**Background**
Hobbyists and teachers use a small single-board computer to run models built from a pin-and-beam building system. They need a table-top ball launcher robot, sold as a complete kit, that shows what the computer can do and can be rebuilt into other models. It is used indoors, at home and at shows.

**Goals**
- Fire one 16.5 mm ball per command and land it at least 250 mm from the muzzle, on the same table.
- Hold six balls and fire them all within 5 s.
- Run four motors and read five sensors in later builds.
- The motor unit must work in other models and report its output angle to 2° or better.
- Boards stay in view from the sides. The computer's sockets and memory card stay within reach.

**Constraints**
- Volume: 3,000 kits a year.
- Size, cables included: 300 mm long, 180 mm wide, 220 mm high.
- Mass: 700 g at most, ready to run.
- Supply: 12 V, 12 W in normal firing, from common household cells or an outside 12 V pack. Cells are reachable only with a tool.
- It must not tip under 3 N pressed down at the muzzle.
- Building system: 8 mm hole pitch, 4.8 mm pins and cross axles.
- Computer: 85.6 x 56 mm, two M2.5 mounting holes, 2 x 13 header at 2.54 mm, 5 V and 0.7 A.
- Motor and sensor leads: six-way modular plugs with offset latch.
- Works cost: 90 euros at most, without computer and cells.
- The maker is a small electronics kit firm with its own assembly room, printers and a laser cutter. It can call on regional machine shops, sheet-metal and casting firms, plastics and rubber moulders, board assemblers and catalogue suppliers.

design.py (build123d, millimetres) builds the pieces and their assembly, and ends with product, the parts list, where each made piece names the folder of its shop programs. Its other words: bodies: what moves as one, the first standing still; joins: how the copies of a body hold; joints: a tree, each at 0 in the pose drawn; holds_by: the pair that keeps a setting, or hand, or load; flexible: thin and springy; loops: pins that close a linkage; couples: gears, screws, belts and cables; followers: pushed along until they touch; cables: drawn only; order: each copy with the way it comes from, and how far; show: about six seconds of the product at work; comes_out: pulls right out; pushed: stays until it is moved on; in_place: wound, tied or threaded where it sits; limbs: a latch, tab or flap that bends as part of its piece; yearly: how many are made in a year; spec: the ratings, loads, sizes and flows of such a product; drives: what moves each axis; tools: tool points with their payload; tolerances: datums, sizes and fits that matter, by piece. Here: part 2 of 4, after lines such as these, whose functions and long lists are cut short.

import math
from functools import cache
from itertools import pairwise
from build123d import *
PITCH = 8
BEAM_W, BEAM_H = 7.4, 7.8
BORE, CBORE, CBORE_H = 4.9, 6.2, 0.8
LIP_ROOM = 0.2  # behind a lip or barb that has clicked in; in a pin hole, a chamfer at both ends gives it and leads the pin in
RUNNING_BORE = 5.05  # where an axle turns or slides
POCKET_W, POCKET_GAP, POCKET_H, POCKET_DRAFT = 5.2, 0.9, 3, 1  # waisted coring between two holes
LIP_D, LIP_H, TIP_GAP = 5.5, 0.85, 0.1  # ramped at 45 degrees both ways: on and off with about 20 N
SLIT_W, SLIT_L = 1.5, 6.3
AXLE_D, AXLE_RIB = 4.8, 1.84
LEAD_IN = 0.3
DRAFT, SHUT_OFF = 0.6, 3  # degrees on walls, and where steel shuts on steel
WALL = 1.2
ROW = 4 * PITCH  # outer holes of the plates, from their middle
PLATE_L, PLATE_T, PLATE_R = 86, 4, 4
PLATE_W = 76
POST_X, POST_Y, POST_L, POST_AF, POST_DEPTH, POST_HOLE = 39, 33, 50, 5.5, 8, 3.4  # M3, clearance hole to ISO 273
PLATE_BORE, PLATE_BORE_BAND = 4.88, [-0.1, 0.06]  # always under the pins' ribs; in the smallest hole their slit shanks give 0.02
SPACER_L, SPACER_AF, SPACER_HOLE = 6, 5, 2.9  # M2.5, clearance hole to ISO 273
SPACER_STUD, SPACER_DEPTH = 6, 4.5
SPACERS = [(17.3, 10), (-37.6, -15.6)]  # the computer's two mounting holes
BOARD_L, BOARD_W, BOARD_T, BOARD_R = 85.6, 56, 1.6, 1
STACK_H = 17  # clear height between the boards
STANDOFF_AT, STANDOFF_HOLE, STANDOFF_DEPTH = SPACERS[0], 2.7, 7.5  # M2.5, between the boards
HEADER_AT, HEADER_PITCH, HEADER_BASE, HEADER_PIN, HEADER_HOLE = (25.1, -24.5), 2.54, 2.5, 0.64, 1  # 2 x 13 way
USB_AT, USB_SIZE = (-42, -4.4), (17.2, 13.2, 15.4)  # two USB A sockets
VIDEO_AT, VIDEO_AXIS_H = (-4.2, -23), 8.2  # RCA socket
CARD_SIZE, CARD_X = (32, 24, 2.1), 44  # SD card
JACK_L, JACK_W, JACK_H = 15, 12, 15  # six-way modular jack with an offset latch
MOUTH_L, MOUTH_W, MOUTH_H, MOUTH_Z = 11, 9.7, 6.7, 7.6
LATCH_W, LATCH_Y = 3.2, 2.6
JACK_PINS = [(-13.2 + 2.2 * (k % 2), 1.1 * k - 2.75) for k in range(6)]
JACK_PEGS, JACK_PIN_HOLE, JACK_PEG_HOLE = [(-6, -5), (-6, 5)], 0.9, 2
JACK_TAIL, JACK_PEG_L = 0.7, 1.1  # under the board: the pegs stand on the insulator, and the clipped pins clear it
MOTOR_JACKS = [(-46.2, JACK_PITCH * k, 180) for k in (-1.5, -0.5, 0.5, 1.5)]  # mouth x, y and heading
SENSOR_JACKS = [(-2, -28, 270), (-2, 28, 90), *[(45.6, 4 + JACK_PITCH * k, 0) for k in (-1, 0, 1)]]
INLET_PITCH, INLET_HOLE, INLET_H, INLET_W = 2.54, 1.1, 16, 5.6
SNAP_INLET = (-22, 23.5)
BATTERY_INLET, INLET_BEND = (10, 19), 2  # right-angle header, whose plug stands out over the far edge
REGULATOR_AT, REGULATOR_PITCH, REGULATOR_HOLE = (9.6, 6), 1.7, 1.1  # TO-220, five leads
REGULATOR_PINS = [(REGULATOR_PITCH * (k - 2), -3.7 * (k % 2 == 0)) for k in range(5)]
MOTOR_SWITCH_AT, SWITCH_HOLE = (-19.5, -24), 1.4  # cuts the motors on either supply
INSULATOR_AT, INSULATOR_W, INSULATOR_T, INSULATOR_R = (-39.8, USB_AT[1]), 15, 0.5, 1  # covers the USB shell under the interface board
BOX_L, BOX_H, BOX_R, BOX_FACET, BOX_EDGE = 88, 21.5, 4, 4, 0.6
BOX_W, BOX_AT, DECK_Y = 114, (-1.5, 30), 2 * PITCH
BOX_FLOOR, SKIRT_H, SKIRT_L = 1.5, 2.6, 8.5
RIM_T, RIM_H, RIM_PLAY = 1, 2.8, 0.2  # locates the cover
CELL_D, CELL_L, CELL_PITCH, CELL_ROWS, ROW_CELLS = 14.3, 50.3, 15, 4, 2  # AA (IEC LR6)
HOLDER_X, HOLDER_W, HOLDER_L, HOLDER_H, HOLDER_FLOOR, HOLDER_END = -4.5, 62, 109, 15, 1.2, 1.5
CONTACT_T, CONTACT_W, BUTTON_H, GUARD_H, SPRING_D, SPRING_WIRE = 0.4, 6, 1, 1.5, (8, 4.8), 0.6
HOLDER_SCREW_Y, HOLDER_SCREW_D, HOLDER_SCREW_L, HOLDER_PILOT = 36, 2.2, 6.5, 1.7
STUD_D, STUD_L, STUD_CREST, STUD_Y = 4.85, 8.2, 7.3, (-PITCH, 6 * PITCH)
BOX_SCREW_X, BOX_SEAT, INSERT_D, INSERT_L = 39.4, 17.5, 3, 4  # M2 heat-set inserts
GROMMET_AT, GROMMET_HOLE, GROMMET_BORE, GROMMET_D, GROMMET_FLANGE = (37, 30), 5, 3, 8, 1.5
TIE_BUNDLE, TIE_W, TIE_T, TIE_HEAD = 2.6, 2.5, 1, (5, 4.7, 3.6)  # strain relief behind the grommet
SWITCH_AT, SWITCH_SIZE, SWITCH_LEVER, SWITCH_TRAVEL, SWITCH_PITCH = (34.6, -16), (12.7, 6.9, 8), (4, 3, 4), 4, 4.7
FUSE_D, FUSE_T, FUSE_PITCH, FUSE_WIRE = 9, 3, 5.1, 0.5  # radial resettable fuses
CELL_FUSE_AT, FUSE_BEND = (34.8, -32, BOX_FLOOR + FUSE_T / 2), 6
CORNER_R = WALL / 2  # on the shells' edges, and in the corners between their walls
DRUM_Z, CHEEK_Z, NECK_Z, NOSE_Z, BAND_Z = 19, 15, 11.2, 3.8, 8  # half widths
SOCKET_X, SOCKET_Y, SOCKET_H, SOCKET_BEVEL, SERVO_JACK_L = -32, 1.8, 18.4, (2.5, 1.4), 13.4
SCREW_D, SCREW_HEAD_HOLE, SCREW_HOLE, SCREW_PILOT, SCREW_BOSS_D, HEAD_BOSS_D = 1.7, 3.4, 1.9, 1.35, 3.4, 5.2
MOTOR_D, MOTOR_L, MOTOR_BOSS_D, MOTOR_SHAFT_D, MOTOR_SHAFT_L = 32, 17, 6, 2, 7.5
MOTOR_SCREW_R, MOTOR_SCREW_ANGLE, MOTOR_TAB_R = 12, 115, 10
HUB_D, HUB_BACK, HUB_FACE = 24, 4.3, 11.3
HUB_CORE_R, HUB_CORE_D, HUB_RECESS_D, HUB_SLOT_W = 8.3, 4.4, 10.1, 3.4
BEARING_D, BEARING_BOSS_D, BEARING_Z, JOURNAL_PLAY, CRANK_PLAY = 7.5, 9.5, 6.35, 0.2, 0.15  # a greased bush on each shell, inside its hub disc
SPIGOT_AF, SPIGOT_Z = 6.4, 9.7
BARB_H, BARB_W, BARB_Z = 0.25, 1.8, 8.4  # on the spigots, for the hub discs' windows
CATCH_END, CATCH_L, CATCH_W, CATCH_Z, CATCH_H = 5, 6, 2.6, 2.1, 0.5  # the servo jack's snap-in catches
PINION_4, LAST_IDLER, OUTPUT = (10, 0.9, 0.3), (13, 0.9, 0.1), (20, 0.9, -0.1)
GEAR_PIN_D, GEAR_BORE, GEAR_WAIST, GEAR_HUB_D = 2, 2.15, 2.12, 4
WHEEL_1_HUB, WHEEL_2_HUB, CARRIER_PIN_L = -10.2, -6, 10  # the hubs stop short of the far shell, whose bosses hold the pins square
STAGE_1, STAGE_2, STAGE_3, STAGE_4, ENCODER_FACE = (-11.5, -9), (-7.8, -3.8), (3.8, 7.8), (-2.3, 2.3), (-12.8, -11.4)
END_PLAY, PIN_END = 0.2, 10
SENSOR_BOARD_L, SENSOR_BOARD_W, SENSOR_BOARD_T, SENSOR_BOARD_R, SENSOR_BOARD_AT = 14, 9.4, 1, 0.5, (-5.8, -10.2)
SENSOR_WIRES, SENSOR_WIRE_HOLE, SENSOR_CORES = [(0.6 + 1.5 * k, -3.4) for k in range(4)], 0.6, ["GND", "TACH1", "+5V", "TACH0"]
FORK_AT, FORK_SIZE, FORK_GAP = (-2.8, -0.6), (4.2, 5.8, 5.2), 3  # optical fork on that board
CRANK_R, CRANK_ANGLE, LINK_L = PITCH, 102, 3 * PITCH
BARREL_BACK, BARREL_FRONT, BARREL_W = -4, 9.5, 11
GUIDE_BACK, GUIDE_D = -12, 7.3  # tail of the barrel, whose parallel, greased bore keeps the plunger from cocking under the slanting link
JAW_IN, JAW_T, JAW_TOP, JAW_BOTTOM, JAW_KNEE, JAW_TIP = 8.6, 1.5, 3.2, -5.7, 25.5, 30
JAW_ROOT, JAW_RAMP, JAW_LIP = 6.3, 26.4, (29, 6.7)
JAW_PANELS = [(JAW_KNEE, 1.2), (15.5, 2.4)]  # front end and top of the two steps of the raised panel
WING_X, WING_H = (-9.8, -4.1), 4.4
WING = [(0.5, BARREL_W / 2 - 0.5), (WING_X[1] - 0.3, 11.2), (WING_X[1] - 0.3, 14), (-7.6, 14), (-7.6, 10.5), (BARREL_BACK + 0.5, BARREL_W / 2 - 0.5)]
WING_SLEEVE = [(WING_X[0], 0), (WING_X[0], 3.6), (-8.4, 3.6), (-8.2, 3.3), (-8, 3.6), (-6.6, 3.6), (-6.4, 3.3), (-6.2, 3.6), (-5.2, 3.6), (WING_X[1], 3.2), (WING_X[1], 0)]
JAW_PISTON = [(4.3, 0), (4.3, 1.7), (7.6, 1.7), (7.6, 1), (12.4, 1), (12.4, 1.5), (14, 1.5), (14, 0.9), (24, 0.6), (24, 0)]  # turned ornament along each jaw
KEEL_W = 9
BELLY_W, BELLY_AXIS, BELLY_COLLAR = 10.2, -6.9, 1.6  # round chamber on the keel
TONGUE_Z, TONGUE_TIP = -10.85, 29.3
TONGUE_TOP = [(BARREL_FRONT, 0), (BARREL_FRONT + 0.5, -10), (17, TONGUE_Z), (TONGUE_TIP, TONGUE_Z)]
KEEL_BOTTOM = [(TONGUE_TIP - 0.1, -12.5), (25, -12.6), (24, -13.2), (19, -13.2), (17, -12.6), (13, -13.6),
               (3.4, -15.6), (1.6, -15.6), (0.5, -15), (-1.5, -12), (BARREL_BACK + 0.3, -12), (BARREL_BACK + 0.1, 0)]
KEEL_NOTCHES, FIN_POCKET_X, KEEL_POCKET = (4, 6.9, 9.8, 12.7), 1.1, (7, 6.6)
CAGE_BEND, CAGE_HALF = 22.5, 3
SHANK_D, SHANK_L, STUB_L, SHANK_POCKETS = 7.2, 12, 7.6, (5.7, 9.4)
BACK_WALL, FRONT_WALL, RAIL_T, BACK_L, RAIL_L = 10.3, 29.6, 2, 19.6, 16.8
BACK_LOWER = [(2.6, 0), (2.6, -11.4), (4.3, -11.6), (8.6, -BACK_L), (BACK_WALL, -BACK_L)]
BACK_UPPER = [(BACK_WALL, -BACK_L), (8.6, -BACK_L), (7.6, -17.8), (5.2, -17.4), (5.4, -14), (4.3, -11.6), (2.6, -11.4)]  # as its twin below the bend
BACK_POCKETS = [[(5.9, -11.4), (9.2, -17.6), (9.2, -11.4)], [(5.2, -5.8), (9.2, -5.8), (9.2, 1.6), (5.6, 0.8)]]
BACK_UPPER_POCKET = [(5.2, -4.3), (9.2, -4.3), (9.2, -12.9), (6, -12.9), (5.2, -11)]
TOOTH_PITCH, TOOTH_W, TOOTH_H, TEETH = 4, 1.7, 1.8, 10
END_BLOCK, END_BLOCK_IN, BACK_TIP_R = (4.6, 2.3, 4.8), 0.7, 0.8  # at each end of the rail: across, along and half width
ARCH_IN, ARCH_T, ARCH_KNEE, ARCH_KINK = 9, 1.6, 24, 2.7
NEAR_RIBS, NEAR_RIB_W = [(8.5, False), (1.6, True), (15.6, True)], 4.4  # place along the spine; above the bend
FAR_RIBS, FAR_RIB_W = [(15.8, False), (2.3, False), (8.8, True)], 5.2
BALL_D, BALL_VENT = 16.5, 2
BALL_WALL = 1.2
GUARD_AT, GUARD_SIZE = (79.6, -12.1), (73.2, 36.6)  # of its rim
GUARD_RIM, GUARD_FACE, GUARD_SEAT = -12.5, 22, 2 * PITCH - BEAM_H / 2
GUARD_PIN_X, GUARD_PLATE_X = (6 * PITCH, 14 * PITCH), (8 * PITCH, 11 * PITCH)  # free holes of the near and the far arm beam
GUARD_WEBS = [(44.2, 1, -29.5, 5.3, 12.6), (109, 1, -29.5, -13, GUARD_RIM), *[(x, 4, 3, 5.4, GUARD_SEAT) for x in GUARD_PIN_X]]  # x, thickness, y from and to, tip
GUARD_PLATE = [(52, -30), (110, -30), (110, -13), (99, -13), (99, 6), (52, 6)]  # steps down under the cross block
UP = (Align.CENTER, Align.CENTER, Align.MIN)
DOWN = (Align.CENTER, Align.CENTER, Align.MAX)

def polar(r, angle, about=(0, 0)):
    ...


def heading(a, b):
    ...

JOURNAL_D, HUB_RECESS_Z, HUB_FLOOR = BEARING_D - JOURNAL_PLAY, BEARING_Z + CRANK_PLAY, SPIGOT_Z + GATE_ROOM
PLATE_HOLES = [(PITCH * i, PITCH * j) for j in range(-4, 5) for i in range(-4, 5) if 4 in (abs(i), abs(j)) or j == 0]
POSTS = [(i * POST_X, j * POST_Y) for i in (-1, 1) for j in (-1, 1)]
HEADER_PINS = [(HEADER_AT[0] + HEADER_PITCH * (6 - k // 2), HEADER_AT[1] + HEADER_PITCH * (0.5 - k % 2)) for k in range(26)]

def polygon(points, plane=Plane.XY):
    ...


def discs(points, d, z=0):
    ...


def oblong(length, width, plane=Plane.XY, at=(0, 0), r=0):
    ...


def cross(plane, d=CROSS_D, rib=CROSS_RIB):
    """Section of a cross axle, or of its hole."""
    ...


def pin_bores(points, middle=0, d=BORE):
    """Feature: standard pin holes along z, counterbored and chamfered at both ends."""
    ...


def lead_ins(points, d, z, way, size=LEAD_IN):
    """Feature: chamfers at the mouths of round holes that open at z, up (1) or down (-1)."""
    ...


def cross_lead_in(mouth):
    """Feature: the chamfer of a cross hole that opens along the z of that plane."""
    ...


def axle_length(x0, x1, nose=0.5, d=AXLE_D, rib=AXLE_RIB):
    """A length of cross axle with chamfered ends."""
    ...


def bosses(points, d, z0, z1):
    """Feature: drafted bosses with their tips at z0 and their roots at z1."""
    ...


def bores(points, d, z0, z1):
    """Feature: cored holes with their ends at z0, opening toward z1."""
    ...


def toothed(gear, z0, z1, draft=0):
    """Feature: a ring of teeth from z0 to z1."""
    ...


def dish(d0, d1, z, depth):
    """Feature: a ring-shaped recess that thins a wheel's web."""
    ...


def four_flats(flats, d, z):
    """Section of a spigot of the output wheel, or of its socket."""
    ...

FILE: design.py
def make_output_wheel():
    """Its journals run in the shells' bushes; four flats on each chamfered end drive a hub disc, which stops on their shoulders; two barbs keep it on."""
    flat = SPIGOT_AF / 2
    barb = [(flat - 0.2, BARB_Z - 0.2), (flat + BARB_H, BARB_Z + BARB_H), (flat + BARB_H, BARB_Z + BARB_H + 0.1), (flat - 0.2, SPIGOT_Z - 0.2)]
    with BuildPart() as gear:
        extrude(discs([(0, 0)], JOURNAL_D), amount=HUB_RECESS_Z)
        extrude(four_flats(SPIGOT_AF + 0.06, JOURNAL_D, HUB_RECESS_Z), amount=SPIGOT_Z - HUB_RECESS_Z, taper=DRAFT)
        chamfer(gear.edges().group_by(Axis.Z)[-1], LEAD_IN)
        for side in (1, -1):
            extrude(polygon([(side * x, z) for x, z in barb], Plane.XZ), amount=BARB_W / 2, both=True)
        mirror(about=Plane.XY)
        toothed(OUTPUT, *STAGE_4)
        for face, way in zip(STAGE_4, (-1, 1)):
            dish(JOURNAL_D + 1.2, 13.6, face, -1.3 * way)
            extrude(cross(Plane(origin=(0, 0), x_dir=(1, 0, 0), z_dir=(0, 0, way))), amount=SPIGOT_Z, taper=-DRAFT, mode=Mode.SUBTRACT)
    return gear.part


def hub_windows():
    """Four pins down from a hub disc's face, which leave the ledges for the barbs."""
    with BuildPart() as pins:
        with BuildSketch(Plane.XY.offset(HUB_FACE)):
            with PolarLocations(SPIGOT_AF / 2 + 0.55, 4):
                Rectangle(1.3, BARB_W + 0.4)
        extrude(amount=BARB_Z - LIP_ROOM - HUB_FACE, taper=DRAFT)
    return pins.part


def make_hub_disc():
    """Its back is sunk over the shell's bush, whose end takes the thrust; the rim runs 0.5 clear of the shell."""
    holes = [polar(CRANK_R, 90 * k) for k in range(4)]
    with BuildPart() as hub:
        extrude(discs([(0, 0)], HUB_D, HUB_BACK), amount=HUB_FACE - HUB_BACK, taper=POCKET_DRAFT)
        fillet(hub.faces().sort_by(Axis.Z)[-1].edges(), 0.4)
        bores(holes, BORE - 0.04, HUB_FACE, HUB_BACK)
        lead_ins(holes, BORE - 0.04, HUB_FACE, 1)
        extrude(discs(holes, CBORE, HUB_BACK), amount=CBORE_H + 0.15, taper=DRAFT, mode=Mode.SUBTRACT)  # leaves the crank pin 0.2 of end play
        with BuildSketch(Plane.XY.offset(HUB_BACK)):
            Circle(HUB_RECESS_D / 2)
            with PolarLocations(CRANK_R - BORE / 2, 4):
                Rectangle(BORE / 2, HUB_SLOT_W)
        extrude(amount=HUB_RECESS_Z - HUB_BACK, taper=DRAFT, mode=Mode.SUBTRACT)
        extrude(four_flats(SPIGOT_AF, BEARING_D, HUB_RECESS_Z), amount=HUB_FLOOR - HUB_RECESS_Z, taper=DRAFT, mode=Mode.SUBTRACT)
        extrude(cross(Plane.XY.offset(HUB_FACE)), amount=HUB_FLOOR - HUB_FACE, taper=-DRAFT, mode=Mode.SUBTRACT)
        bores([polar(HUB_CORE_R, 45 + 90 * k) for k in range(4)], HUB_CORE_D, HUB_FACE - 1.5, HUB_BACK)
        add(hub_windows(), mode=Mode.SUBTRACT)
    return hub.part


# ---- Launcher ----


def keel_prism():
    """The drafted slab that keel and tongue are cut from."""
    with BuildPart() as slab:
        lean = 2 * PITCH * math.tan(math.radians(SHUT_OFF))
        extrude(polygon([(-KEEL_W / 2, 0), (lean - KEEL_W / 2, -2 * PITCH), (KEEL_W / 2 - lean, -2 * PITCH), (KEEL_W / 2, 0)], Plane.YZ), amount=2 * TONGUE_TIP, both=True)
    return slab.part


def keel_pocket():
    """Side core that hollows the keel from behind"""
    with BuildPart() as pocket:
        extrude(oblong(KEEL_POCKET[1], KEEL_POCKET[0], Plane.YZ.offset(BARREL_BACK - 1), (0, BELLY_AXIS - 0.2), r=3), amount=BARREL_FRONT - BARREL_BACK, taper=DRAFT)
    return pocket.part


def barrel_bore():
    """The plunger's guide, with its lead-in."""
    r = RUNNING_BORE / 2
    with BuildPart() as bore:
        revolve(polygon([(GUIDE_BACK, 0), (GUIDE_BACK, r + LEAD_IN), (GUIDE_BACK + LEAD_IN, r), (BARREL_FRONT + 0.5, r), (BARREL_FRONT + 0.5, 0)]), Axis.X)
    return bore.part


def belly(width, x0, x1):
    """Feature: a length of the round chamber under the barrel."""
    lean = -BELLY_AXIS * math.tan(math.radians(DRAFT))
    with BuildSketch(Plane.YZ.offset(x0)) as section:
        add(polygon([(-width / 2 - lean, 0), (-width / 2, BELLY_AXIS), (width / 2, BELLY_AXIS), (width / 2 + lean, 0)]))
        with Locations((0, BELLY_AXIS)):
            Circle(width / 2)
    extrude(section.sketch, amount=x1 - x0)


def both_ways(outline, top, bottom):
    """Feature: an outline on the parting plane, drafted up to top and down to bottom."""
    extrude(outline, amount=top, taper=DRAFT)
    with BuildPart(mode=Mode.PRIVATE) as lower:
        extrude(outline, amount=-bottom, taper=DRAFT)
    add(lower.part.mirror(Plane.XY))


def make_launcher():
    """Barrel with two wings, two springy jaws, and a ribbed keel that ends in the tongue under the ball."""
    out = JAW_IN + JAW_T
    jaw = [(JAW_ROOT, 0), (BARREL_FRONT, 0), (BARREL_FRONT, JAW_IN - 0.8), (BARREL_FRONT + 0.8, JAW_IN), (JAW_RAMP, JAW_IN), JAW_LIP, (JAW_TIP, JAW_LIP[1] + 0.9),
           (JAW_TIP, JAW_LIP[1] + 2.1), (JAW_KNEE, out), (JAW_ROOT + WALL, out), (JAW_ROOT, out - WALL)]
    with BuildPart() as keel:
        extrude(polygon(TONGUE_TOP + KEEL_BOTTOM, Plane.XZ), amount=KEEL_W, both=True)
        add(keel_prism(), mode=Mode.INTERSECT)
        for side in (1, -1):  # the tongue's tip is pointed
            extrude(polygon([(TONGUE_TIP - 2, side * KEEL_W / 2), (TONGUE_TIP, side * KEEL_W / 2), (TONGUE_TIP, side * 2)]), amount=-2 * PITCH, mode=Mode.SUBTRACT)
        for x in (FIN_POCKET_X, *KEEL_NOTCHES):
            with BuildSketch(Plane.XY.offset(TONGUE_Z - 0.7)):
                with Locations((x, KEEL_W / 2), (x, -KEEL_W / 2)):
                    Rectangle(1.5, 3.6)
            extrude(amount=-5, taper=-DRAFT, mode=Mode.SUBTRACT)
        for x in KEEL_NOTCHES:
            extrude(oblong(1.5, KEEL_W, Plane.XY.offset(-15.2 + 0.2 * x), (x, 0)), amount=-3, mode=Mode.SUBTRACT)
        belly(BELLY_W, BARREL_BACK + 0.3, BARREL_FRONT - BELLY_COLLAR)
        belly(BELLY_W + 0.5, BARREL_FRONT - BELLY_COLLAR, BARREL_FRONT - 0.1)
    with BuildPart() as part:
        both_ways(polygon(jaw), JAW_TOP, JAW_BOTTOM)
        for end, top in JAW_PANELS:
            both_ways(oblong(end - BARREL_FRONT - 0.5, 0.8, at=((end + BARREL_FRONT - 0.5) / 2, out - 0.1)), top, JAW_BOTTOM + 0.4)
        both_ways(polygon(WING), WING_H / 2, -WING_H / 2)
        revolve(polygon([(x, 2 * PITCH + r) for x, r in WING_SLEEVE]), Axis((0, 2 * PITCH, 0), (1, 0, 0)))
        revolve(polygon([(x, out + r) for x, r in JAW_PISTON]), Axis((0, out, 0), (1, 0, 0)))
        extrude(cross(Plane.YZ.shift_origin((0, 2 * PITCH, 0)).offset(WING_X[1])), amount=WING_X[0] - WING_X[1], mode=Mode.SUBTRACT)
        cross_lead_in(Plane.ZY.shift_origin((0, 2 * PITCH, 0)).offset(-WING_X[0]))
        mirror(about=Plane.XZ)
        both_ways(oblong(BARREL_FRONT - BARREL_BACK, BARREL_W, at=((BARREL_FRONT + BARREL_BACK) / 2, 0)), BEAM_W / 2, -BEAM_W / 2)
        extrude(discs([(0, 0)], BEAM_W), amount=PITCH + PITCH / 2, taper=DRAFT)  # post for the magazine
        revolve(polygon([(GUIDE_BACK, 0), (GUIDE_BACK, GUIDE_D / 2), (BARREL_BACK + 1, GUIDE_D / 2), (BARREL_BACK + 1, 0)]), Axis.X)
        add(keel.part)
        add(keel_pocket(), mode=Mode.SUBTRACT)
        extrude(cross(Plane.XY.offset(PITCH / 2)), amount=PITCH, mode=Mode.SUBTRACT)
        cross_lead_in(Plane.XY.offset(PITCH + PITCH / 2))
        add(barrel_bore(), mode=Mode.SUBTRACT)
    return part.part


# ---- Magazine ----

BEND_PLANE = Plane(origin=(0, 0, 0), x_dir=(*polar(1, CAGE_BEND / 2), 0), z_dir=(*polar(1, 90 + CAGE_BEND / 2), 0))  # the cage's halves meet here


def above_bend(point):
    """The twin of a point of the cage's lower half."""
    return polar(math.hypot(*point), CAGE_BEND - heading((0, 0), point))


def arch(place, upper, near, filled=False):
    """A rib round the ball channel. Near and far ribs alternate, so that each mould half reaches through; filled gives that steel."""
    half, knee = (NEAR_RIB_W if near else FAR_RIB_W) / 2, ARCH_IN - 4
    root, end, top = (5.5 if near else BACK_WALL - 1), FRONT_WALL + RAIL_T - 0.3, ARCH_IN + ARCH_T
    middle = [(root - 1, -place), (ARCH_KNEE, -place), (end + 1, ARCH_KINK - place)] if near else [(root - 1, -place), (end + 1, ARCH_KINK - place)]
    inside = [(FRONT_WALL, 4), (FRONT_WALL - knee, ARCH_IN), (BACK_WALL + knee, ARCH_IN), (BACK_WALL, 4)]
    outside = [(root, 2), (root, 3.4 if near else 4.6), (BACK_WALL + knee - 0.7, top), (FRONT_WALL - knee + 0.7, top), (end, 4.6), (end, 2)]
    steel = [(FRONT_WALL + 0.8, 0), (FRONT_WALL + 0.8, 4.2), (FRONT_WALL - knee, ARCH_IN + 0.5), (BACK_WALL + knee, ARCH_IN + 0.5), (BACK_WALL - 0.8, 4.2), (BACK_WALL - 0.8, 0)]
    section = steel if filled else [*outside, (FRONT_WALL + 0.1, 2), *inside, (BACK_WALL - 0.1, 2)]
    with BuildPart() as rib:
        extrude(polygon([(x, y - half) for x, y in middle] + [(x, y + half) for x, y in middle[::-1]]), amount=top + 1, taper=SHUT_OFF)
        extrude(polygon(section, Plane.XZ), amount=2 * BACK_L, both=True, mode=Mode.INTERSECT)
        if near and not filled:  # groove with four ridges, and a round boss at the knee
            extrude(oblong(9, 1.5, Plane.XY.offset(top - 0.5), (17, -place)), amount=1, mode=Mode.SUBTRACT)
            with Locations(*[(15.6 + 1.6 * k, -place, top - 0.6) for k in range(4)]):
                Box(0.8, 1.6, 0.6, align=UP)
            extrude(discs([(ARCH_KNEE - 0.4, -place)], 3, top - 0.3), amount=0.9)
        if not near:
            mirror(rib.part, about=Plane.XY, mode=Mode.REPLACE)
        if upper:
            mirror(rib.part, about=BEND_PLANE, mode=Mode.REPLACE)
    return rib.part


def cage_arches(near, filled=False):
    return [arch(place, upper, near, filled) for place, upper in (NEAR_RIBS if near else FAR_RIBS)]


def rail_place(run):
    """A place on the outside of the front rail, so far along it from the middle of its bend."""
    r = FRONT_WALL + RAIL_T
    past = abs(run) - r * math.radians(CAGE_BEND / 2)
    angle = CAGE_BEND / 2 + (math.copysign(CAGE_BEND / 2, run) if past > 0 else math.degrees(run / r))
    return Location(polar(math.copysign(max(past, 0), run), angle + 90, polar(r, angle)), angle)


def cage_shank():
    """A cored shank that ends in a cross axle, along -y."""
    with BuildPart() as shank:
        revolve(polygon([(3, 0), (3, SHANK_D / 2), (SHANK_L, SHANK_D / 2), (SHANK_L, 0)]), Axis.X)
        for x in SHANK_POCKETS:
            with Locations(*[(x, i * (AXLE_RIB + BEAM_W) / 2, j * (AXLE_RIB + BEAM_W) / 2) for i in (-1, 1) for j in (-1, 1)]):
                Box(AXLE_RIB, BEAM_W, BEAM_W, mode=Mode.SUBTRACT)
        add(axle_length(SHANK_L - 1, SHANK_L + STUB_L))
    return shank.part.rotate(Axis.Z, 270)


def make_cage():
    """Half a magazine: a bent spine with an axle at each end, a webbed back, a toothed front rail and six ribs."""
    corner = polar(BACK_WALL / math.cos(math.radians(CAGE_BEND / 2)), CAGE_BEND / 2)
    back = [*BACK_LOWER, corner, *map(above_bend, BACK_UPPER)]
    pockets = [*BACK_POCKETS, [*map(above_bend, BACK_UPPER_POCKET)]]
    outer, shank, (across, along, half) = FRONT_WALL + RAIL_T, cage_shank(), END_BLOCK
    end_run = outer * math.radians(CAGE_BEND / 2) + RAIL_L - along / 2
    with BuildPart() as cage:
        with BuildSketch() as outline:
            add(polygon(back))
            fillet(outline.vertices().sort_by_distance((0, 0))[-4:], BACK_TIP_R)
        extrude(amount=CAGE_HALF, taper=DRAFT)
        for pocket in pockets:
            extrude(polygon(pocket, Plane.XY.offset(0.8)), amount=CAGE_HALF, mode=Mode.SUBTRACT)
        extrude(discs([(7.4, -2), above_bend((7, -8.6))], 2.2), amount=CAGE_HALF, mode=Mode.SUBTRACT)
        extrude(discs([(0, 0)], BEAM_H), amount=BEAM_H / 2, taper=DRAFT)
        with BuildSketch():
            with BuildLine():
                Polyline((FRONT_WALL, 0), (FRONT_WALL, -RAIL_L), (outer, -RAIL_L), (outer, 0))
                Polyline(*map(above_bend, [(FRONT_WALL, 0), (FRONT_WALL, -RAIL_L), (outer, -RAIL_L), (outer, 0)]))
                CenterArc((0, 0), FRONT_WALL, 0, CAGE_BEND)
                CenterArc((0, 0), outer, 0, CAGE_BEND)
            make_face()
        extrude(amount=CAGE_HALF, dir=(0, 0, 1), taper=DRAFT)
        with BuildSketch():
            with Locations(*[rail_place(TOOTH_PITCH * (k - (TEETH - 1) / 2)) for k in range(TEETH)]):
                Rectangle(2 * TOOTH_H, TOOTH_W)
        extrude(amount=CAGE_HALF - 0.6, taper=DRAFT)
        with BuildSketch():
            with Locations(*[rail_place(end * (end_run + 0.1)) * Pos(across / 2 - RAIL_T - END_BLOCK_IN) for end in (-1, 1)]):
                Rectangle(across, along)
        extrude(amount=half, taper=DRAFT)
        mirror(about=Plane.XY)
        roots = [above_bend((7.6, -place)) if upper else (7.6, -place) for place, upper in NEAR_RIBS]
        bores(roots, 2.6, -0.1, -CAGE_HALF)  # coring behind the near ribs
        add([shank, shank.mirror(BEND_PLANE)])
        add(cage_arches(near=True) + cage_arches(near=False))
        pin_bores([(0, 0)])
    return cage.part


def make_ball():
    """Hollow, with one small hole."""
    with BuildPart() as ball:
        Sphere(BALL_D / 2)
        Sphere(BALL_D / 2 - BALL_WALL, mode=Mode.SUBTRACT)
        Cylinder(BALL_VENT / 2, BALL_D, align=UP, mode=Mode.SUBTRACT)
    return ball.part


# ---- Guard ----


def make_guard():
    """Clear trough, open toward the far side, with two bosses for pins in the near arm beam."""
    points, (length, width) = [(x, 0) for x in GUARD_PIN_X], GUARD_SIZE
    with BuildPart() as guard:
        extrude(oblong(length, width, Plane.XY.offset(GUARD_RIM), GUARD_AT), amount=GUARD_FACE - GUARD_RIM, taper=DRAFT)
        fillet(guard.faces().sort_by(Axis.Z)[-1].edges().filter_by(Axis.X), CORNER_R)
        extrude(oblong(length + PITCH, width - 2 * WALL, Plane.XY.offset(GUARD_RIM), GUARD_AT), amount=GUARD_FACE - WALL - GUARD_RIM, taper=DRAFT, mode=Mode.SUBTRACT)
        for x, thickness, y0, y1, tip in GUARD_WEBS:
            extrude(oblong(thickness, y1 - y0, Plane.XY.offset(tip), (x, (y0 + y1) / 2)), amount=GUARD_FACE - CORNER_R - tip, taper=-DRAFT)
        bosses(points, BEAM_W, GUARD_SEAT, GUARD_FACE - CORNER_R)
        bores(points, CBORE, 2 * PITCH + BEAM_H / 2 - CBORE_H, GUARD_FACE + 1)
        pin_bores(points, 2 * PITCH)
    return guard.part


def make_guard_plate():
    """Closes the far side"""
    with BuildPart() as plate:
        with BuildSketch() as outline:
            add(polygon(GUARD_PLATE))
            fillet(outline.vertices(), PLATE_R / 2)
        extrude(amount=PLATE_T)
        extrude(discs([(x, 0) for x in GUARD_PLATE_X], PLATE_BORE), amount=PLATE_T, mode=Mode.SUBTRACT)
    return plate.part


# ---- Case and battery box ----


def make_case_plate():
    with BuildPart() as plate:
        extrude(oblong(PLATE_L, PLATE_W, r=PLATE_R), amount=PLATE_T)
        for points, d in ((PLATE_HOLES, PLATE_BORE), (POSTS, POST_HOLE), (SPACERS, SPACER_HOLE)):
            extrude(discs(points, d), amount=PLATE_T, mode=Mode.SUBTRACT)
    return plate.part


def make_usb_insulator():
    with BuildPart() as sheet:
        extrude(oblong(INSULATOR_W, INSULATOR_W, r=INSULATOR_R), amount=INSULATOR_T)
    return sheet.part


CELL_LINES = [(CELL_PITCH * (k - (CELL_ROWS - 1) / 2), (-1) ** k) for k in range(CELL_ROWS)]  # in the holder: x, and the way that the plus ends point
CELL_Z, HOLDER_WALL = HOLDER_FLOOR + CELL_D / 2, HOLDER_L / 2 - HOLDER_END
CELL_PLACES = [(x, way * (HOLDER_WALL - BUTTON_H - CELL_L * (k + 1)), way) for x, way in CELL_LINES for k in range(ROW_CELLS)]  # of their minus ends
HOLDER_SCREWS = [(HOLDER_X, side * HOLDER_SCREW_Y) for side in (-1, 1)]
BOX_SCREWS = [(side * BOX_SCREW_X, 0) for side in (-1, 1)]
STUDS = [(x - BOX_AT[0], y - BOX_AT[1]) for x in (-ROW, ROW) for y in STUD_Y]
SWITCH_Z = BOX_FLOOR + SWITCH_SIZE[1] / 2


def box_outline(inset=0, z=0):
    x, y = BOX_L / 2, BOX_W / 2
    end = [(x - SKIRT_L, -y), (x, BOX_FACET - y), (x, y - BOX_FACET), (x - SKIRT_L, y)]
    with BuildSketch(Plane.XY.offset(z)) as sketch:
        add(polygon([*end, *((-a, -b) for a, b in end)]))
        if inset:
            offset(amount=-inset, kind=Kind.INTERSECTION)
        fillet(sketch.vertices(), BOX_R - inset)
    return sketch.sketch


def box_ends(inset, width, z):
    """A strip along the outline of each end of the box."""
    with BuildSketch(Plane.XY.offset(z)) as strips:
        add(box_outline(inset))
        add(box_outline(inset + width), mode=Mode.SUBTRACT)
        Rectangle(BOX_L - 2 * SKIRT_L, 2 * BOX_W, mode=Mode.SUBTRACT)
    return strips.sketch


def stud_windows(depth=STUD_CREST):
    """Two pins through the floor, which form the backs of a stud's lips."""
    with BuildPart() as pins:
        with BuildSketch(Plane.XY.offset(BOX_FLOOR)):
            with GridLocations(0, 5.3, 1, 2):
                Rectangle(3, 2.2)
        extrude(amount=-BOX_FLOOR - depth, taper=SHUT_OFF)
    return pins.part


def slit_stud():
    """Snaps into a beam's hole, down from z = 0"""
    with BuildPart() as lips:
        crest = LIP_D / 2
        revolve(polygon([(0, 1.2 - STUD_CREST), (crest - 1.2, 1.2 - STUD_CREST), (crest, -STUD_CREST), (crest, -STUD_CREST - 0.1), (crest - 0.6, -STUD_L), (0, -STUD_L)], Plane.XZ), Axis.Z)
        add(stud_windows(STUD_L), mode=Mode.INTERSECT)
    with BuildPart() as stud:
        extrude(discs([(0, 0)], STUD_D), amount=-STUD_L, taper=DRAFT)
        add(stud_windows(STUD_L), mode=Mode.SUBTRACT)
        add(lips.part)
        extrude(oblong(2 * STUD_D, SLIT_W - 0.3), amount=-STUD_L, taper=-DRAFT, mode=Mode.SUBTRACT)
    return stud.part


def make_battery_base():
    """Floor with four studs for the beams, a skirt and a rim at each end, bosses for the cell holder and a fence for the switch."""
    (x, y), (length, _, depth) = SWITCH_AT, SWITCH_SIZE
    boss_top, pilot_end = BOX_SEAT - WALL, BOX_FLOOR + HOLDER_FLOOR - HOLDER_SCREW_L - 0.8
    with BuildPart() as base:
        extrude(box_outline(), amount=BOX_FLOOR)
        extrude(box_ends(0, WALL, 0), amount=-SKIRT_H)
        extrude(box_ends(WALL + RIM_PLAY, RIM_T, BOX_FLOOR), amount=RIM_H)
        with BuildSketch(Plane.XY.offset(BOX_FLOOR)):  # the switch's fence
            with Locations((x - 0.15 - WALL, y)):
                Rectangle(depth + WALL - 0.2, length + 0.3 + 2 * WALL, align=(Align.MIN, Align.CENTER))
        extrude(amount=RIM_H)
        extrude(oblong(depth + 2, length + 0.3, Plane.XY.offset(BOX_FLOOR), (x + depth / 2 + 0.85, y)), amount=RIM_H, mode=Mode.SUBTRACT)
        with Locations(*STUDS):
            add(stud_windows(), mode=Mode.SUBTRACT)
            add(slit_stud())
        bosses(HOLDER_SCREWS, 2.2 * HOLDER_SCREW_D, pilot_end - WALL, 0)
        bores(HOLDER_SCREWS, HOLDER_PILOT - 0.1, pilot_end, BOX_FLOOR)
        lead_ins(HOLDER_SCREWS, HOLDER_PILOT, BOX_FLOOR, 1)
        bosses(BOX_SCREWS, 2 * INSERT_D, boss_top, BOX_FLOOR)
        extrude(discs(BOX_SCREWS, INSERT_D, boss_top), amount=-INSERT_L - 0.5, mode=Mode.SUBTRACT)
        bores(BOX_SCREWS, INSERT_D + 0.4, boss_top - INSERT_L - 0.5 - WALL, 0)
        extrude(discs([GROMMET_AT], GROMMET_HOLE), amount=BOX_FLOOR, mode=Mode.SUBTRACT)
    return base.part


def cover_form(inset):
    with BuildPart() as form:
        extrude(box_outline(inset, BOX_FLOOR), amount=BOX_H - BOX_FLOOR - inset, taper=DRAFT)
        fillet(form.faces().sort_by(Axis.Z)[-1].edges(), BOX_EDGE)
    return form.part


def lever_notch():
    """In the cover's front wall, open at the rim"""
    with BuildPart() as notch:
        outline = oblong(6, SWITCH_LEVER[0] + SWITCH_TRAVEL + 1.6, Plane.XY.offset(BOX_FLOOR), (BOX_L / 2, SWITCH_AT[1]))
        extrude(outline, amount=SWITCH_Z + SWITCH_LEVER[1] / 2 + 0.5 - BOX_FLOOR, taper=SHUT_OFF)
    return notch.part


def make_battery_cover():
    cell_top, switch_top = BOX_FLOOR + CELL_Z + CELL_D / 2 + 0.5, BOX_FLOOR + SWITCH_SIZE[1] + 0.15
    with BuildPart() as cover:
        add(cover_form(0))
        add(cover_form(WALL), mode=Mode.SUBTRACT)
        for y in (-CELL_L / 2, CELL_L / 2):  # ribs that keep the cells down
            rib = [(y - 0.45, cell_top), (y + 0.45, cell_top), (y + 0.52, BOX_H - 0.6), (y - 0.52, BOX_H - 0.6)]
            extrude(polygon(rib, Plane.YZ), amount=BOX_L / 2 - 0.9, both=True)
        keeper = oblong(5, 0.9, Plane.XY.offset(switch_top), (BOX_L / 2 - WALL - 2.4, SWITCH_AT[1]))  # keeps the switch down
        extrude(keeper, amount=BOX_H - 1 - switch_top, taper=-DRAFT)
        add(lever_notch(), mode=Mode.SUBTRACT)
        bosses(BOX_SCREWS, 2 * INSERT_D + WALL, BOX_SEAT - WALL, BOX_H - 0.9)
        bores(BOX_SCREWS, 4.4, BOX_SEAT, BOX_H + 1)
        extrude(discs(BOX_SCREWS, 2.4), amount=BOX_H, mode=Mode.SUBTRACT)  # M2, clearance hole to ISO 273
    return cover.part


# ---- Bare boards ----


def on_jack(jack, points):
    """Points of a jack, as they lie on the board."""
    x, y, turn = jack
    return [polar(math.hypot(*p), turn + heading((0, 0), p), (x, y)) for p in points]


def jack_holes(points):
    return [at for jack in MOTOR_JACKS + SENSOR_JACKS for at in on_jack(jack, points)]


def inlet_pins(at):
    return [(at[0] + side * INLET_PITCH / 2, at[1]) for side in (-1, 1)]


def make_interface_board():
    regulator = [(REGULATOR_AT[0] + x, REGULATOR_AT[1] + y) for x, y in REGULATOR_PINS]
    switch = [(MOTOR_SWITCH_AT[0] + k * SWITCH_PITCH, MOTOR_SWITCH_AT[1]) for k in (-1, 0, 1)]
    drills = [(jack_holes(JACK_PINS), JACK_PIN_HOLE), (jack_holes(JACK_PEGS), JACK_PEG_HOLE), (HEADER_PINS, HEADER_HOLE),
              (inlet_pins(SNAP_INLET) + inlet_pins(BATTERY_INLET), INLET_HOLE), (regulator, REGULATOR_HOLE), (switch, SWITCH_HOLE), ([STANDOFF_AT], STANDOFF_HOLE)]
    with BuildPart() as board:
        with BuildSketch():
            RectangleRounded(BOARD_L, BOARD_W, BOARD_R)
            for points, d in drills:
                add(discs(points, d), mode=Mode.SUBTRACT)
        extrude(amount=BOARD_T)
    return board.part

def make_sensor_board():
    """Carries the encoder's optical fork"""
    with BuildPart() as board:
        extrude(oblong(SENSOR_BOARD_L, SENSOR_BOARD_W, r=SENSOR_BOARD_R), amount=SENSOR_BOARD_T)
        extrude(discs(SENSOR_WIRES, SENSOR_WIRE_HOLE), amount=SENSOR_BOARD_T, mode=Mode.SUBTRACT)
    return board.part


# ---- Bought parts ----


def block(x0, x1, y0, y1, z0, z1, mode=Mode.ADD):
    """Feature: a box between its limits."""
    with Locations((x0, y0, z0)):
        Box(x1 - x0, y1 - y0, z1 - z0, align=Align.MIN, mode=mode)


def square_pins(points, side, z0, z1, mode=Mode.ADD):
    with BuildSketch(Plane.XY.offset(z0)) as pins:
        with Locations(*points):
            Rectangle(side, side)
    extrude(pins.sketch, amount=z1 - z0, mode=mode)


def screw(d, length, head_d, head_h, point, hexagon=0):
    """A round-headed screw with a hexagon socket or a cross recess."""
    crown, rim = (head_d / 5, head_h), (head_d / 2, head_h * (0.2 if hexagon else 0.5))
    with BuildPart() as part:
        with BuildSketch(Plane.XZ):
            with BuildLine():
                Polyline(crown, (0, head_h), (0, -length), (d / 2 - min(point, 0.4 * d), -length), (d / 2, point - length), (d / 2, 0), (head_d / 2, 0), rim)
                TangentArc(crown, rim, tangent=(1, -0.15))
            make_face()
        revolve(axis=Axis.Z)
        with BuildSketch(Plane.XY.offset(head_h)):
            if hexagon:
                RegularPolygon(hexagon / 2, 6, major_radius=False)
            else:
                Rectangle(d, d / 4)
                Rectangle(d / 4, d)
        extrude(amount=-0.6 * head_h, mode=Mode.SUBTRACT)
    return part.part


def make_post_screw():
    return screw(3, 8, 5.7, 1.65, 0.36, hexagon=2)


def make_spacer_screw():
    return screw(2.5, 8, 4.7, 1.4, 0.3, hexagon=1.5)


def make_pan_screw():
    return screw(2, 4, 4, 1.6, 0.24)


def make_shell_screw():
    return screw(SCREW_D, 16, 3.2, 1.41, 1.36)


def make_carrier_screw():
    return screw(SCREW_D, 22, 3.2, 1.41, 1.36)


def make_holder_screw():
    return screw(HOLDER_SCREW_D, HOLDER_SCREW_L, 4.2, 1.83, 1.76)


def ring(d, bore, z0, z1):
    """Feature: a plain ring about z."""
    extrude(discs([(0, 0)], d, z0) - discs([(0, 0)], bore, z0), amount=z1 - z0)


def hexagon_bar(flats, length, rotation=30):
    """Feature: a length of hexagon with turned ends."""
    with BuildPart(mode=Mode.PRIVATE) as bar:
        Cylinder(0.59 * flats, length, align=UP)
        chamfer(bar.edges().filter_by(GeomType.CIRCLE), 0.08 * flats)
        with BuildSketch():
            RegularPolygon(flats / 2, 6, major_radius=False, rotation=rotation)
        extrude(amount=length, mode=Mode.INTERSECT)
    add(bar.part)


def standoff(flats, length, d, depth):
    with BuildPart() as bar:
        hexagon_bar(flats, length)
        with Locations((0, 0, 0), (0, 0, length - depth)):
            Cylinder(d / 2, depth, align=UP, mode=Mode.SUBTRACT)
    return bar.part


def make_post():
    return standoff(POST_AF, POST_L, 3, POST_DEPTH)


def make_board_standoff():
    return standoff(SPACER_AF, STACK_H, 2.5, STANDOFF_DEPTH)


def make_spacer():
    """Fitted stud up, so that the computer drops over it."""
    with BuildPart() as spacer:
        hexagon_bar(SPACER_AF, SPACER_L)
        Cylinder(0.96, SPACER_STUD, align=DOWN)  # undercut
        extrude(discs([(0, 0)], 2.5, -SPACER_STUD), amount=SPACER_STUD - 0.675)
        chamfer(spacer.edges().group_by(Axis.Z)[0], 0.27)
        extrude(discs([(0, 0)], 2.5, SPACER_L), amount=-SPACER_DEPTH, mode=Mode.SUBTRACT)
    return spacer.part


def make_lock_nut():
    with BuildPart() as nut:
        hexagon_bar(5, 2, rotation=0)
        with Locations((0, 0, 2)):
            Cone(2.35, 2, 0.75, align=UP)
        Cylinder(1.25, 3, align=UP, mode=Mode.SUBTRACT)
    return nut.part


def make_insert():
    with BuildPart() as insert:
        ring(INSERT_D, 2, -INSERT_L, 0)
    return insert.part


def dowel(length):
    with BuildPart() as pin:
        Cylinder(GEAR_PIN_D / 2, length, align=UP)
        chamfer(pin.edges().filter_by(GeomType.CIRCLE), 0.2)
    return pin.part


def make_gear_pin():
    return dowel(2 * PIN_END)


def make_first_wheel_pin():
    return dowel(2 * (CHEEK_Z - 1))


def make_carrier_pin():
    return dowel(CARRIER_PIN_L)


def make_motor():
    """Flat can motor: its front lies on z = 0, the can toward -z."""
    with BuildPart() as motor:
        Cylinder(MOTOR_D / 2, MOTOR_L - 2.5, align=DOWN)
        fillet(motor.faces().sort_by(Axis.Z)[-1].edges(), 0.9)
        Cylinder(MOTOR_D / 2 - 0.5, MOTOR_L, align=DOWN)  # end cap
        Cylinder(MOTOR_BOSS_D / 2, 1.2, align=UP)
        Cylinder(MOTOR_BOSS_D / 2, MOTOR_L + 1.2, align=DOWN)  # rear bush
        Cylinder(MOTOR_SHAFT_D / 2 + 0.02, 2 * MOTOR_L, mode=Mode.SUBTRACT)
        extrude(discs([(0, 0)], MOTOR_D - 9, -2), amount=5 - MOTOR_L, mode=Mode.SUBTRACT)  # room for the armature, between the magnets
        with Locations((0, MOTOR_TAB_R, -MOTOR_L), (0, -MOTOR_TAB_R, -MOTOR_L)):
            Box(2.4, 0.4, 2.5, align=DOWN)  # terminals
        extrude(discs([(-MOTOR_SCREW_R, 0), (MOTOR_SCREW_R, 0)], 2), amount=-3, mode=Mode.SUBTRACT)
    return motor.part


def make_motor_rotor():
    with BuildPart() as rotor:
        extrude(discs([(0, 0)], MOTOR_SHAFT_D, 0.2 - MOTOR_L), amount=MOTOR_L - 0.2 + MOTOR_SHAFT_L)
        chamfer(rotor.edges().group_by(Axis.Z)[-1], 0.2)
        with BuildSketch(Plane.XY.offset(2)):  # straight knurl for the pinion
            with PolarLocations(MOTOR_SHAFT_D / 2, 10):
                Rectangle(0.22, 0.22, rotation=45)
        extrude(amount=MOTOR_SHAFT_L - 2, mode=Mode.SUBTRACT)
        with BuildSketch(Plane.XY.offset(-3.5)):  # three-pole armature
            Circle(MOTOR_D / 2 - 5)
            with PolarLocations(MOTOR_D / 2 - 6, 3):
                Rectangle(12, 2, mode=Mode.SUBTRACT)
        extrude(amount=-7)
        extrude(discs([(0, 0)], 5, -2.2), amount=5.4 - MOTOR_L)  # commutator and thrust collars
    return rotor.part


def disc_fuse(*leads):
    """A radial fuse that lies flat about the origin, with its leads bent through these points."""
    with BuildPart() as fuse:
        Cylinder(FUSE_D / 2, FUSE_T)
        fillet(fuse.edges().filter_by(GeomType.CIRCLE), FUSE_T / 3)
        for points in leads:
            with BuildLine() as lead:
                FilletPolyline(*points, radius=2 * FUSE_WIRE) if len(points) > 2 else Line(*points)
            sweep(discs([(0, 0)], FUSE_WIRE).moved(Plane(origin=points[0], z_dir=Vector(points[1]) - Vector(points[0])).location), lead.line)
    return fuse.part


def make_motor_fuse():
    """Lies on the motor's end cap"""
    return disc_fuse(*[[(0, side * FUSE_PITCH / 2, 0), (FUSE_D, side * FUSE_PITCH / 2, 0)] for side in (1, -1)])


def make_cell_fuse():
    """Lies on the floor: one lead is bent onto the switch's first pin, the other up to the holder's red lead"""
    (_, y, z), x = CELL_FUSE_AT, FUSE_PITCH / 2
    pin_y, pin_z = SWITCH_AT[1] - SWITCH_PITCH - y, SWITCH_Z + 0.2 + FUSE_WIRE / 2 - z
    return disc_fuse([(-x, 0, 0), (-x, FUSE_BEND, 0), (-x, FUSE_BEND + pin_z, pin_z), (-x, pin_y + 0.6, pin_z)], [(x, 0, 0), (x, FUSE_BEND, 0), (x, FUSE_BEND, FUSE_BEND)])


def make_switch_body():
    (length, width, depth), (lever_l, lever_w, _) = SWITCH_SIZE, SWITCH_LEVER
    with BuildPart() as body:
        Box(length - 0.4, width - 0.4, depth, align=UP)
        extrude(oblong(length, width, Plane.XY.offset(depth)), amount=0.8 - depth)  # steel frame
        extrude(oblong(lever_l + SWITCH_TRAVEL + 0.2, lever_w + 0.2, Plane.XY.offset(depth)), amount=-1, mode=Mode.SUBTRACT)
        with GridLocations(SWITCH_PITCH, 0, 3, 1):
            Box(1.2, 0.4, 3.2, align=DOWN)
    return body.part


def make_switch_lever():
    """Switched on."""
    (length, width, height), depth = SWITCH_LEVER, SWITCH_SIZE[2]
    with BuildPart() as lever:
        extrude(oblong(length, width, Plane.XY.offset(depth + height), (-SWITCH_TRAVEL / 2, 0)), amount=-height - 0.95)
    return lever.part


def make_grommet():
    with BuildPart() as grommet:
        ring(GROMMET_D, GROMMET_BORE, -GROMMET_FLANGE, 0)
        ring(GROMMET_D, GROMMET_BORE, BOX_FLOOR, BOX_FLOOR + GROMMET_FLANGE)
        fillet(grommet.edges().filter_by(lambda edge: edge.length > math.pi * GROMMET_D - 0.1), 0.4 * GROMMET_FLANGE)
        ring(GROMMET_HOLE, GROMMET_BORE, 0, BOX_FLOOR)
    return grommet.part


def make_cable_tie():
    """Drawn tight round the two battery leads, which run along y; its tail is cut off."""
    r, (head_l, head_w, head_h) = TIE_BUNDLE / 2, TIE_HEAD
    with BuildPart() as tie:
        with Locations((-r - TIE_T / 2, 0, -r - head_h / 2)):
            Box(head_l, head_w, head_h)
            fillet(tie.edges().filter_by(Axis.Z), head_l / 5)
            fillet(tie.faces().sort_by(Axis.Z)[0].edges(), TIE_T / 3)
            Box(2 * TIE_T, TIE_W + 0.6, head_h, mode=Mode.SUBTRACT)  # slot
            Box(TIE_T, TIE_W, head_h)  # tail
        with BuildSketch(Plane.XZ):
            for size, mode in ((r + TIE_T, Mode.ADD), (r, Mode.SUBTRACT)):
                Circle(size, mode=mode)
                Rectangle(size, size, align=Align.MAX, mode=mode)
        extrude(amount=TIE_W / 2, both=True)
    return tie.part


def make_optical_fork():
    length, height, width = FORK_SIZE
    with BuildPart() as fork:
        Box(length, width, height, align=UP)
        block(-length, length, -FORK_GAP / 2, FORK_GAP / 2, 1, height, Mode.SUBTRACT)
    return fork.part


def jack_body(length):
    """Feature: a six-way jack with its mouth at x = 0, toward +x."""
    low, high = MOUTH_Z - MOUTH_H / 2, MOUTH_Z + MOUTH_H / 2
    block(-length, 0, -JACK_W / 2, JACK_W / 2, 0, JACK_H)
    block(-MOUTH_L, 0, -MOUTH_W / 2, MOUTH_W / 2, low, high, Mode.SUBTRACT)
    block(-MOUTH_L, 0, LATCH_Y - LATCH_W / 2 - 0.1, LATCH_Y + LATCH_W / 2 + 0.1, high, high + 1.8, Mode.SUBTRACT)
    block(-MOUTH_L, -1.5, LATCH_Y - LATCH_W / 2 - 0.1, LATCH_Y + LATCH_W / 2 + 0.1, high, high + 2.6, Mode.SUBTRACT)
    block(-1.2, 0, -JACK_W / 2, JACK_W / 2, JACK_H - 0.7, JACK_H, Mode.SUBTRACT)  # step in front of the lid
    for _, y in JACK_PINS:
        contact = [(-MOUTH_L, low), (0.3 - MOUTH_L, low), (0.3 - MOUTH_L, low + 2), (-2.6, low), (-1.4, low), (0.3 - MOUTH_L, low + 2.4), (-MOUTH_L, low + 2.4)]
        extrude(polygon(contact, Plane.XZ.offset(-y)), amount=0.2, both=True)
        block(-0.6, 0, y - 0.25, y + 0.25, 1.5, 2.7, Mode.SUBTRACT)


def make_jack():
    with BuildPart() as jack:
        jack_body(JACK_L)
        extrude(discs(JACK_PINS, 0.5), amount=-BOARD_T - JACK_TAIL)
        extrude(discs(JACK_PEGS, JACK_PEG_HOLE - 0.1), amount=-BOARD_T - JACK_PEG_L)
        for x, y in JACK_PEGS:
            block(x - 1, x + 1, y - 0.3, y + 0.3, -BOARD_T - JACK_PEG_L, -0.6, Mode.SUBTRACT)  # split
        x = JACK_PEGS[0][0]
        block(x - 1.5, x + 1.5, -JACK_W / 2 - 0.35, JACK_W / 2 + 0.35, 0, 2.6)  # feet over the pegs
    return jack.part


def make_servo_jack():
    """Sold with its six leads crimped in, so that nothing is soldered inside the carrier."""
    with BuildPart() as jack:
        jack_body(SERVO_JACK_L)
        for _, y in JACK_PINS:
            block(-SERVO_JACK_L - 0.6, -SERVO_JACK_L, y - 0.25, y + 0.25, 4, 6)  # crimped ends of the leads
        root, end, face = -CATCH_END - CATCH_L, -CATCH_END, JACK_W / 2
        catch = [(root - 0.5, face), (end - CATCH_L / 2, face), (end, face + CATCH_H), (end, face - 0.6), (root - 0.5, face - 0.6)]
        for side in (1, -1):
            extrude(oblong(CATCH_L + 0.3, 2.6, Plane.XY.offset(CATCH_Z), ((root + end + 0.3) / 2, side * face)), amount=CATCH_W / 2 + 0.3, both=True, mode=Mode.SUBTRACT)
            extrude(polygon([(x, side * y) for x, y in catch], Plane.XY.offset(CATCH_Z)), amount=CATCH_W / 2, both=True)
    return jack.part


def make_plug():
    high = MOUTH_Z + MOUTH_H / 2 - 0.05
    latch = [(0.5 - MOUTH_L, high), (-1.6, high + 2.3), (-1.6, high + 1.75), (0.2, high + 1.75), (3, high + 2.6), (3, high + 1.9), (0.2, high + 1.05), (-2.5, high + 1.05), (-6.5, high)]
    with BuildPart() as plug:
        block(0.3 - MOUTH_L, 1, 0.05 - MOUTH_W / 2, MOUTH_W / 2 - 0.05, MOUTH_Z - MOUTH_H / 2, high)
        extrude(polygon(latch, Plane.XZ.offset(-LATCH_Y)), amount=LATCH_W / 2, both=True)
        for _, y in JACK_PINS:  # grooves for the contacts
            block(-MOUTH_L, -1, y - 0.25, y + 0.25, 0, MOUTH_Z - MOUTH_H / 2 + 2.5, Mode.SUBTRACT)
    return plug.part


def make_stacking_socket():
    with BuildPart() as socket:
        extrude(oblong(13 * HEADER_PITCH, 2 * HEADER_PITCH, at=HEADER_AT), amount=HEADER_BASE - STACK_H)
        square_pins(HEADER_PINS, HEADER_PIN - 0.06, HEADER_BASE - STACK_H, -7, Mode.SUBTRACT)
        extrude(oblong(12.5 * HEADER_PITCH, 1.5 * HEADER_PITCH, at=HEADER_AT), amount=-0.5, mode=Mode.SUBTRACT)
        with Locations(*[(x, y + math.copysign(HEADER_PITCH / 2, y - HEADER_AT[1]), -0.5) for x, y in HEADER_PINS]):
            Box(1, 0.6, 4.5, align=DOWN, mode=Mode.SUBTRACT)  # contact windows
    return socket.part


def make_stacking_pins():
    with BuildPart() as pins:
        extrude(oblong(12.5 * HEADER_PITCH, 1.5 * HEADER_PITCH, Plane.XY.offset(-0.5), HEADER_AT), amount=0.3)
        square_pins(HEADER_PINS, HEADER_PIN, -0.2, 9.8)
    return pins.part


def keyed_header(pin_end):
    """Feature: a two-way header along z, whose pins begin at that height."""
    Box(2 * INLET_PITCH, INLET_W, 3.2, align=UP)
    square_pins(inlet_pins((0, 0)), HEADER_PIN, pin_end, 10)
    block(-INLET_PITCH / 2, INLET_PITCH / 2, 2.1, INLET_W / 2, 3.2, 10)  # keyed back wall


def make_inlet_header():
    with BuildPart() as header:
        keyed_header(-BOARD_T - 1.2)
    return header.part


def make_inlet_plug():
    with BuildPart() as plug:
        block(-2.9, 2.9, -2.6, 2.05, 3.2, INLET_H)
        square_pins(inlet_pins((0, 0)), HEADER_PIN - 0.02, 3.2, 10.5, Mode.SUBTRACT)
        for x, _ in inlet_pins((0, 0)):
            block(x - 0.5, x + 0.5, -2.6, -2, 5, 7, Mode.SUBTRACT)  # windows for the contacts' barbs
    return plug.part


def make_battery_header():
    """Lies on its back wall, with its pins bent down into the board."""
    half = HEADER_PIN / 2
    with BuildPart() as header:
        keyed_header(-INLET_BEND - half)
        for x, _ in inlet_pins((0, 0)):
            block(x - half, x + half, 0, INLET_W / 2 + BOARD_T + 1.2, -INLET_BEND - half, half - INLET_BEND)
    return header.part


def make_regulator():
    with BuildPart() as regulator:
        block(-5, 5, -1.5, 3, 4.5, 13)
        block(-5, 5, 1.7, 3, 13, 18)
        with Locations(Plane.XZ.shift_origin((0, 0, 15.4))):
            Cylinder(1.8, 8, mode=Mode.SUBTRACT)
        for x, y in REGULATOR_PINS:
            lead = [(y - 0.2, -BOARD_T - 1.2), (y + 0.2, -BOARD_T - 1.2), (y + 0.2, 2), (0.2, 3.6), (0.2, 4.6), (-0.2, 4.6), (-0.2, 3.9), (y - 0.2, 2.3)]
            extrude(polygon(lead, Plane.YZ.offset(x)), amount=0.4, both=True)
    return regulator.part


def make_computer():
    """The single-board computer's laminate; its parts are drawn in the same coordinates."""
    with BuildPart() as board:
        Box(BOARD_L, BOARD_W, BOARD_T, align=DOWN)
        for points, d in ((SPACERS, SPACER_HOLE), (HEADER_PINS, HEADER_HOLE)):
            extrude(discs(points, d), amount=-BOARD_T, mode=Mode.SUBTRACT)
    return board.part


def make_computer_header():
    with BuildPart() as header:
        extrude(oblong(13 * HEADER_PITCH, 2 * HEADER_PITCH, at=HEADER_AT), amount=HEADER_BASE)
        square_pins(HEADER_PINS, HEADER_PIN, -BOARD_T - 1.4, 8.5)
        with BuildSketch():  # grooves between the ways
            with Locations(HEADER_AT), GridLocations(HEADER_PITCH, 2 * HEADER_PITCH, 12, 2):
                Rectangle(0.5, 0.5, rotation=45)
        extrude(amount=HEADER_BASE, mode=Mode.SUBTRACT)
    return header.part


def make_usb_sockets():
    (x, y), (length, width, height) = USB_AT, USB_SIZE
    rear = x - length / 2
    with BuildPart() as usb:
        extrude(oblong(length, width, at=USB_AT), amount=height)
        block(rear, rear + 0.4, y - width / 2 - 0.7, y + width / 2 + 0.7, 1.6, height - 1.6)  # flared lips
        block(rear, rear + 0.4, y - width / 2 + 1, y + width / 2 - 1, -0.6, height + 0.6)
        for z in (1.2, 9.4):
            block(rear, rear + 9, y - 6.2, y + 6.2, z, z + 5.1, Mode.SUBTRACT)
            block(rear + 0.5, rear + 9, y - 5.5, y + 5.5, z + 2.8, z + 4.5)
            for side in (-1, 1):  # spring fingers
                with Locations((rear + 5, y + side * width / 2, z + 2.5)):
                    Box(7, 0.4, 1.6, mode=Mode.SUBTRACT)
    return usb.part


def make_network_socket():
    with BuildPart() as socket:
        block(-44, -23, 10, 26, 0, 13.5)
        block(-44, -30, 12.1, 23.9, 3.5, 11.5, Mode.SUBTRACT)
        block(-44, -30, 15, 21, 1, 3.5, Mode.SUBTRACT)
    return socket.part


def make_display_socket():
    """On the far side"""
    with BuildPart() as socket:
        block(-9, 6, 17.5, 29, 0, 6.2)
        block(-8.5, 5.5, 21, 29, 1, 5.6, Mode.SUBTRACT)
        block(-7, 4, 21, 28, 3, 4.2)
    return socket.part


def make_power_socket():
    """Micro USB"""
    with BuildPart() as socket:
        block(37.8, 43.4, 17, 24.5, 0, 2.6)
        block(39.5, 43.4, 17.3, 24.2, 0.3, 2.3, Mode.SUBTRACT)
    return socket.part


def make_audio_socket():
    with BuildPart() as socket:
        block(-28.8, -16.6, -28, -16.5, 0, 10.3)
        with Locations(Plane.XZ.shift_origin((-22.7, 0, 6.8)).offset(28)):
            Cylinder(3.4, 3.5, align=UP)
            Cylinder(1.8, 20, mode=Mode.SUBTRACT)
        block(-19, -17.8, -28, -27, 4.5, 8.5, Mode.SUBTRACT)
    return socket.part


VIDEO_FACE = Plane.XZ.shift_origin((VIDEO_AT[0], 0, VIDEO_AXIS_H)).offset(BOARD_W / 2)


def make_video_socket():
    x = VIDEO_AT[0]
    with BuildPart() as socket:
        extrude(oblong(10.2, 10, at=VIDEO_AT), amount=13.4)
        block(x - 3, x + 3, -28, -18, 0, 1.6, Mode.SUBTRACT)
        block(x - 2.6, x + 2.6, -28, -18, 12.7, 13.4, Mode.SUBTRACT)
        with Locations(VIDEO_FACE):
            Cylinder(3.3, 8, align=UP)
            Cylinder(1.65, 17, mode=Mode.SUBTRACT)
    return socket.part


def make_video_sleeve():
    with BuildPart() as sleeve:
        with Locations(VIDEO_FACE):
            Cylinder(4.15, 8.2, align=UP)
            Cylinder(3.3, 8.2, align=UP, mode=Mode.SUBTRACT)
        block(VIDEO_AT[0] - 1.2, VIDEO_AT[0] + 1.2, -28.4, -28, 0.5, VIDEO_AXIS_H - 3.8)  # earth tag
    return sleeve.part


def make_processor():
    with BuildPart() as chip:
        block(-1, 11, -7, 5, 0, 1.8)
    return chip.part


def make_network_chip():
    with BuildPart() as chip:
        block(-27, -18, -6, 3, 0, 0.9)
    return chip.part


def make_ribbon_socket():
    with BuildPart() as socket:
        Box(3.6, 21, 5.4, align=UP)
        block(-0.2, 0.2, -8.2, 8.2, 2, 5.4, Mode.SUBTRACT)
    return socket.part


def make_card_slot():
    _, width, thickness = CARD_SIZE
    with BuildPart() as slot:
        block(24.5, 42, -width / 2 - 2, width / 2 + 2, -BOARD_T - 3, -BOARD_T)
        block(CARD_X - CARD_SIZE[0] / 2, 42, -width / 2, width / 2, -BOARD_T - 0.3 - thickness + 0.02, -BOARD_T - 0.3, Mode.SUBTRACT)
    return slot.part


def make_memory_card():
    length, width, thickness = CARD_SIZE
    with BuildPart() as card:
        extrude(oblong(length, width, r=0.8), amount=thickness)
        extrude(polygon([(-length / 2, width / 2 - 4), (4 - length / 2, width / 2), (-length / 2, width / 2)]), amount=thickness, mode=Mode.SUBTRACT)
    return card.part


def make_cell():
    with BuildPart() as cell:
        Cylinder(CELL_D / 2, CELL_L - 1.2, align=UP)
        chamfer(cell.edges().filter_by(GeomType.CIRCLE), 0.4)
        Cylinder(2.55, CELL_L, align=UP)
    return cell.part
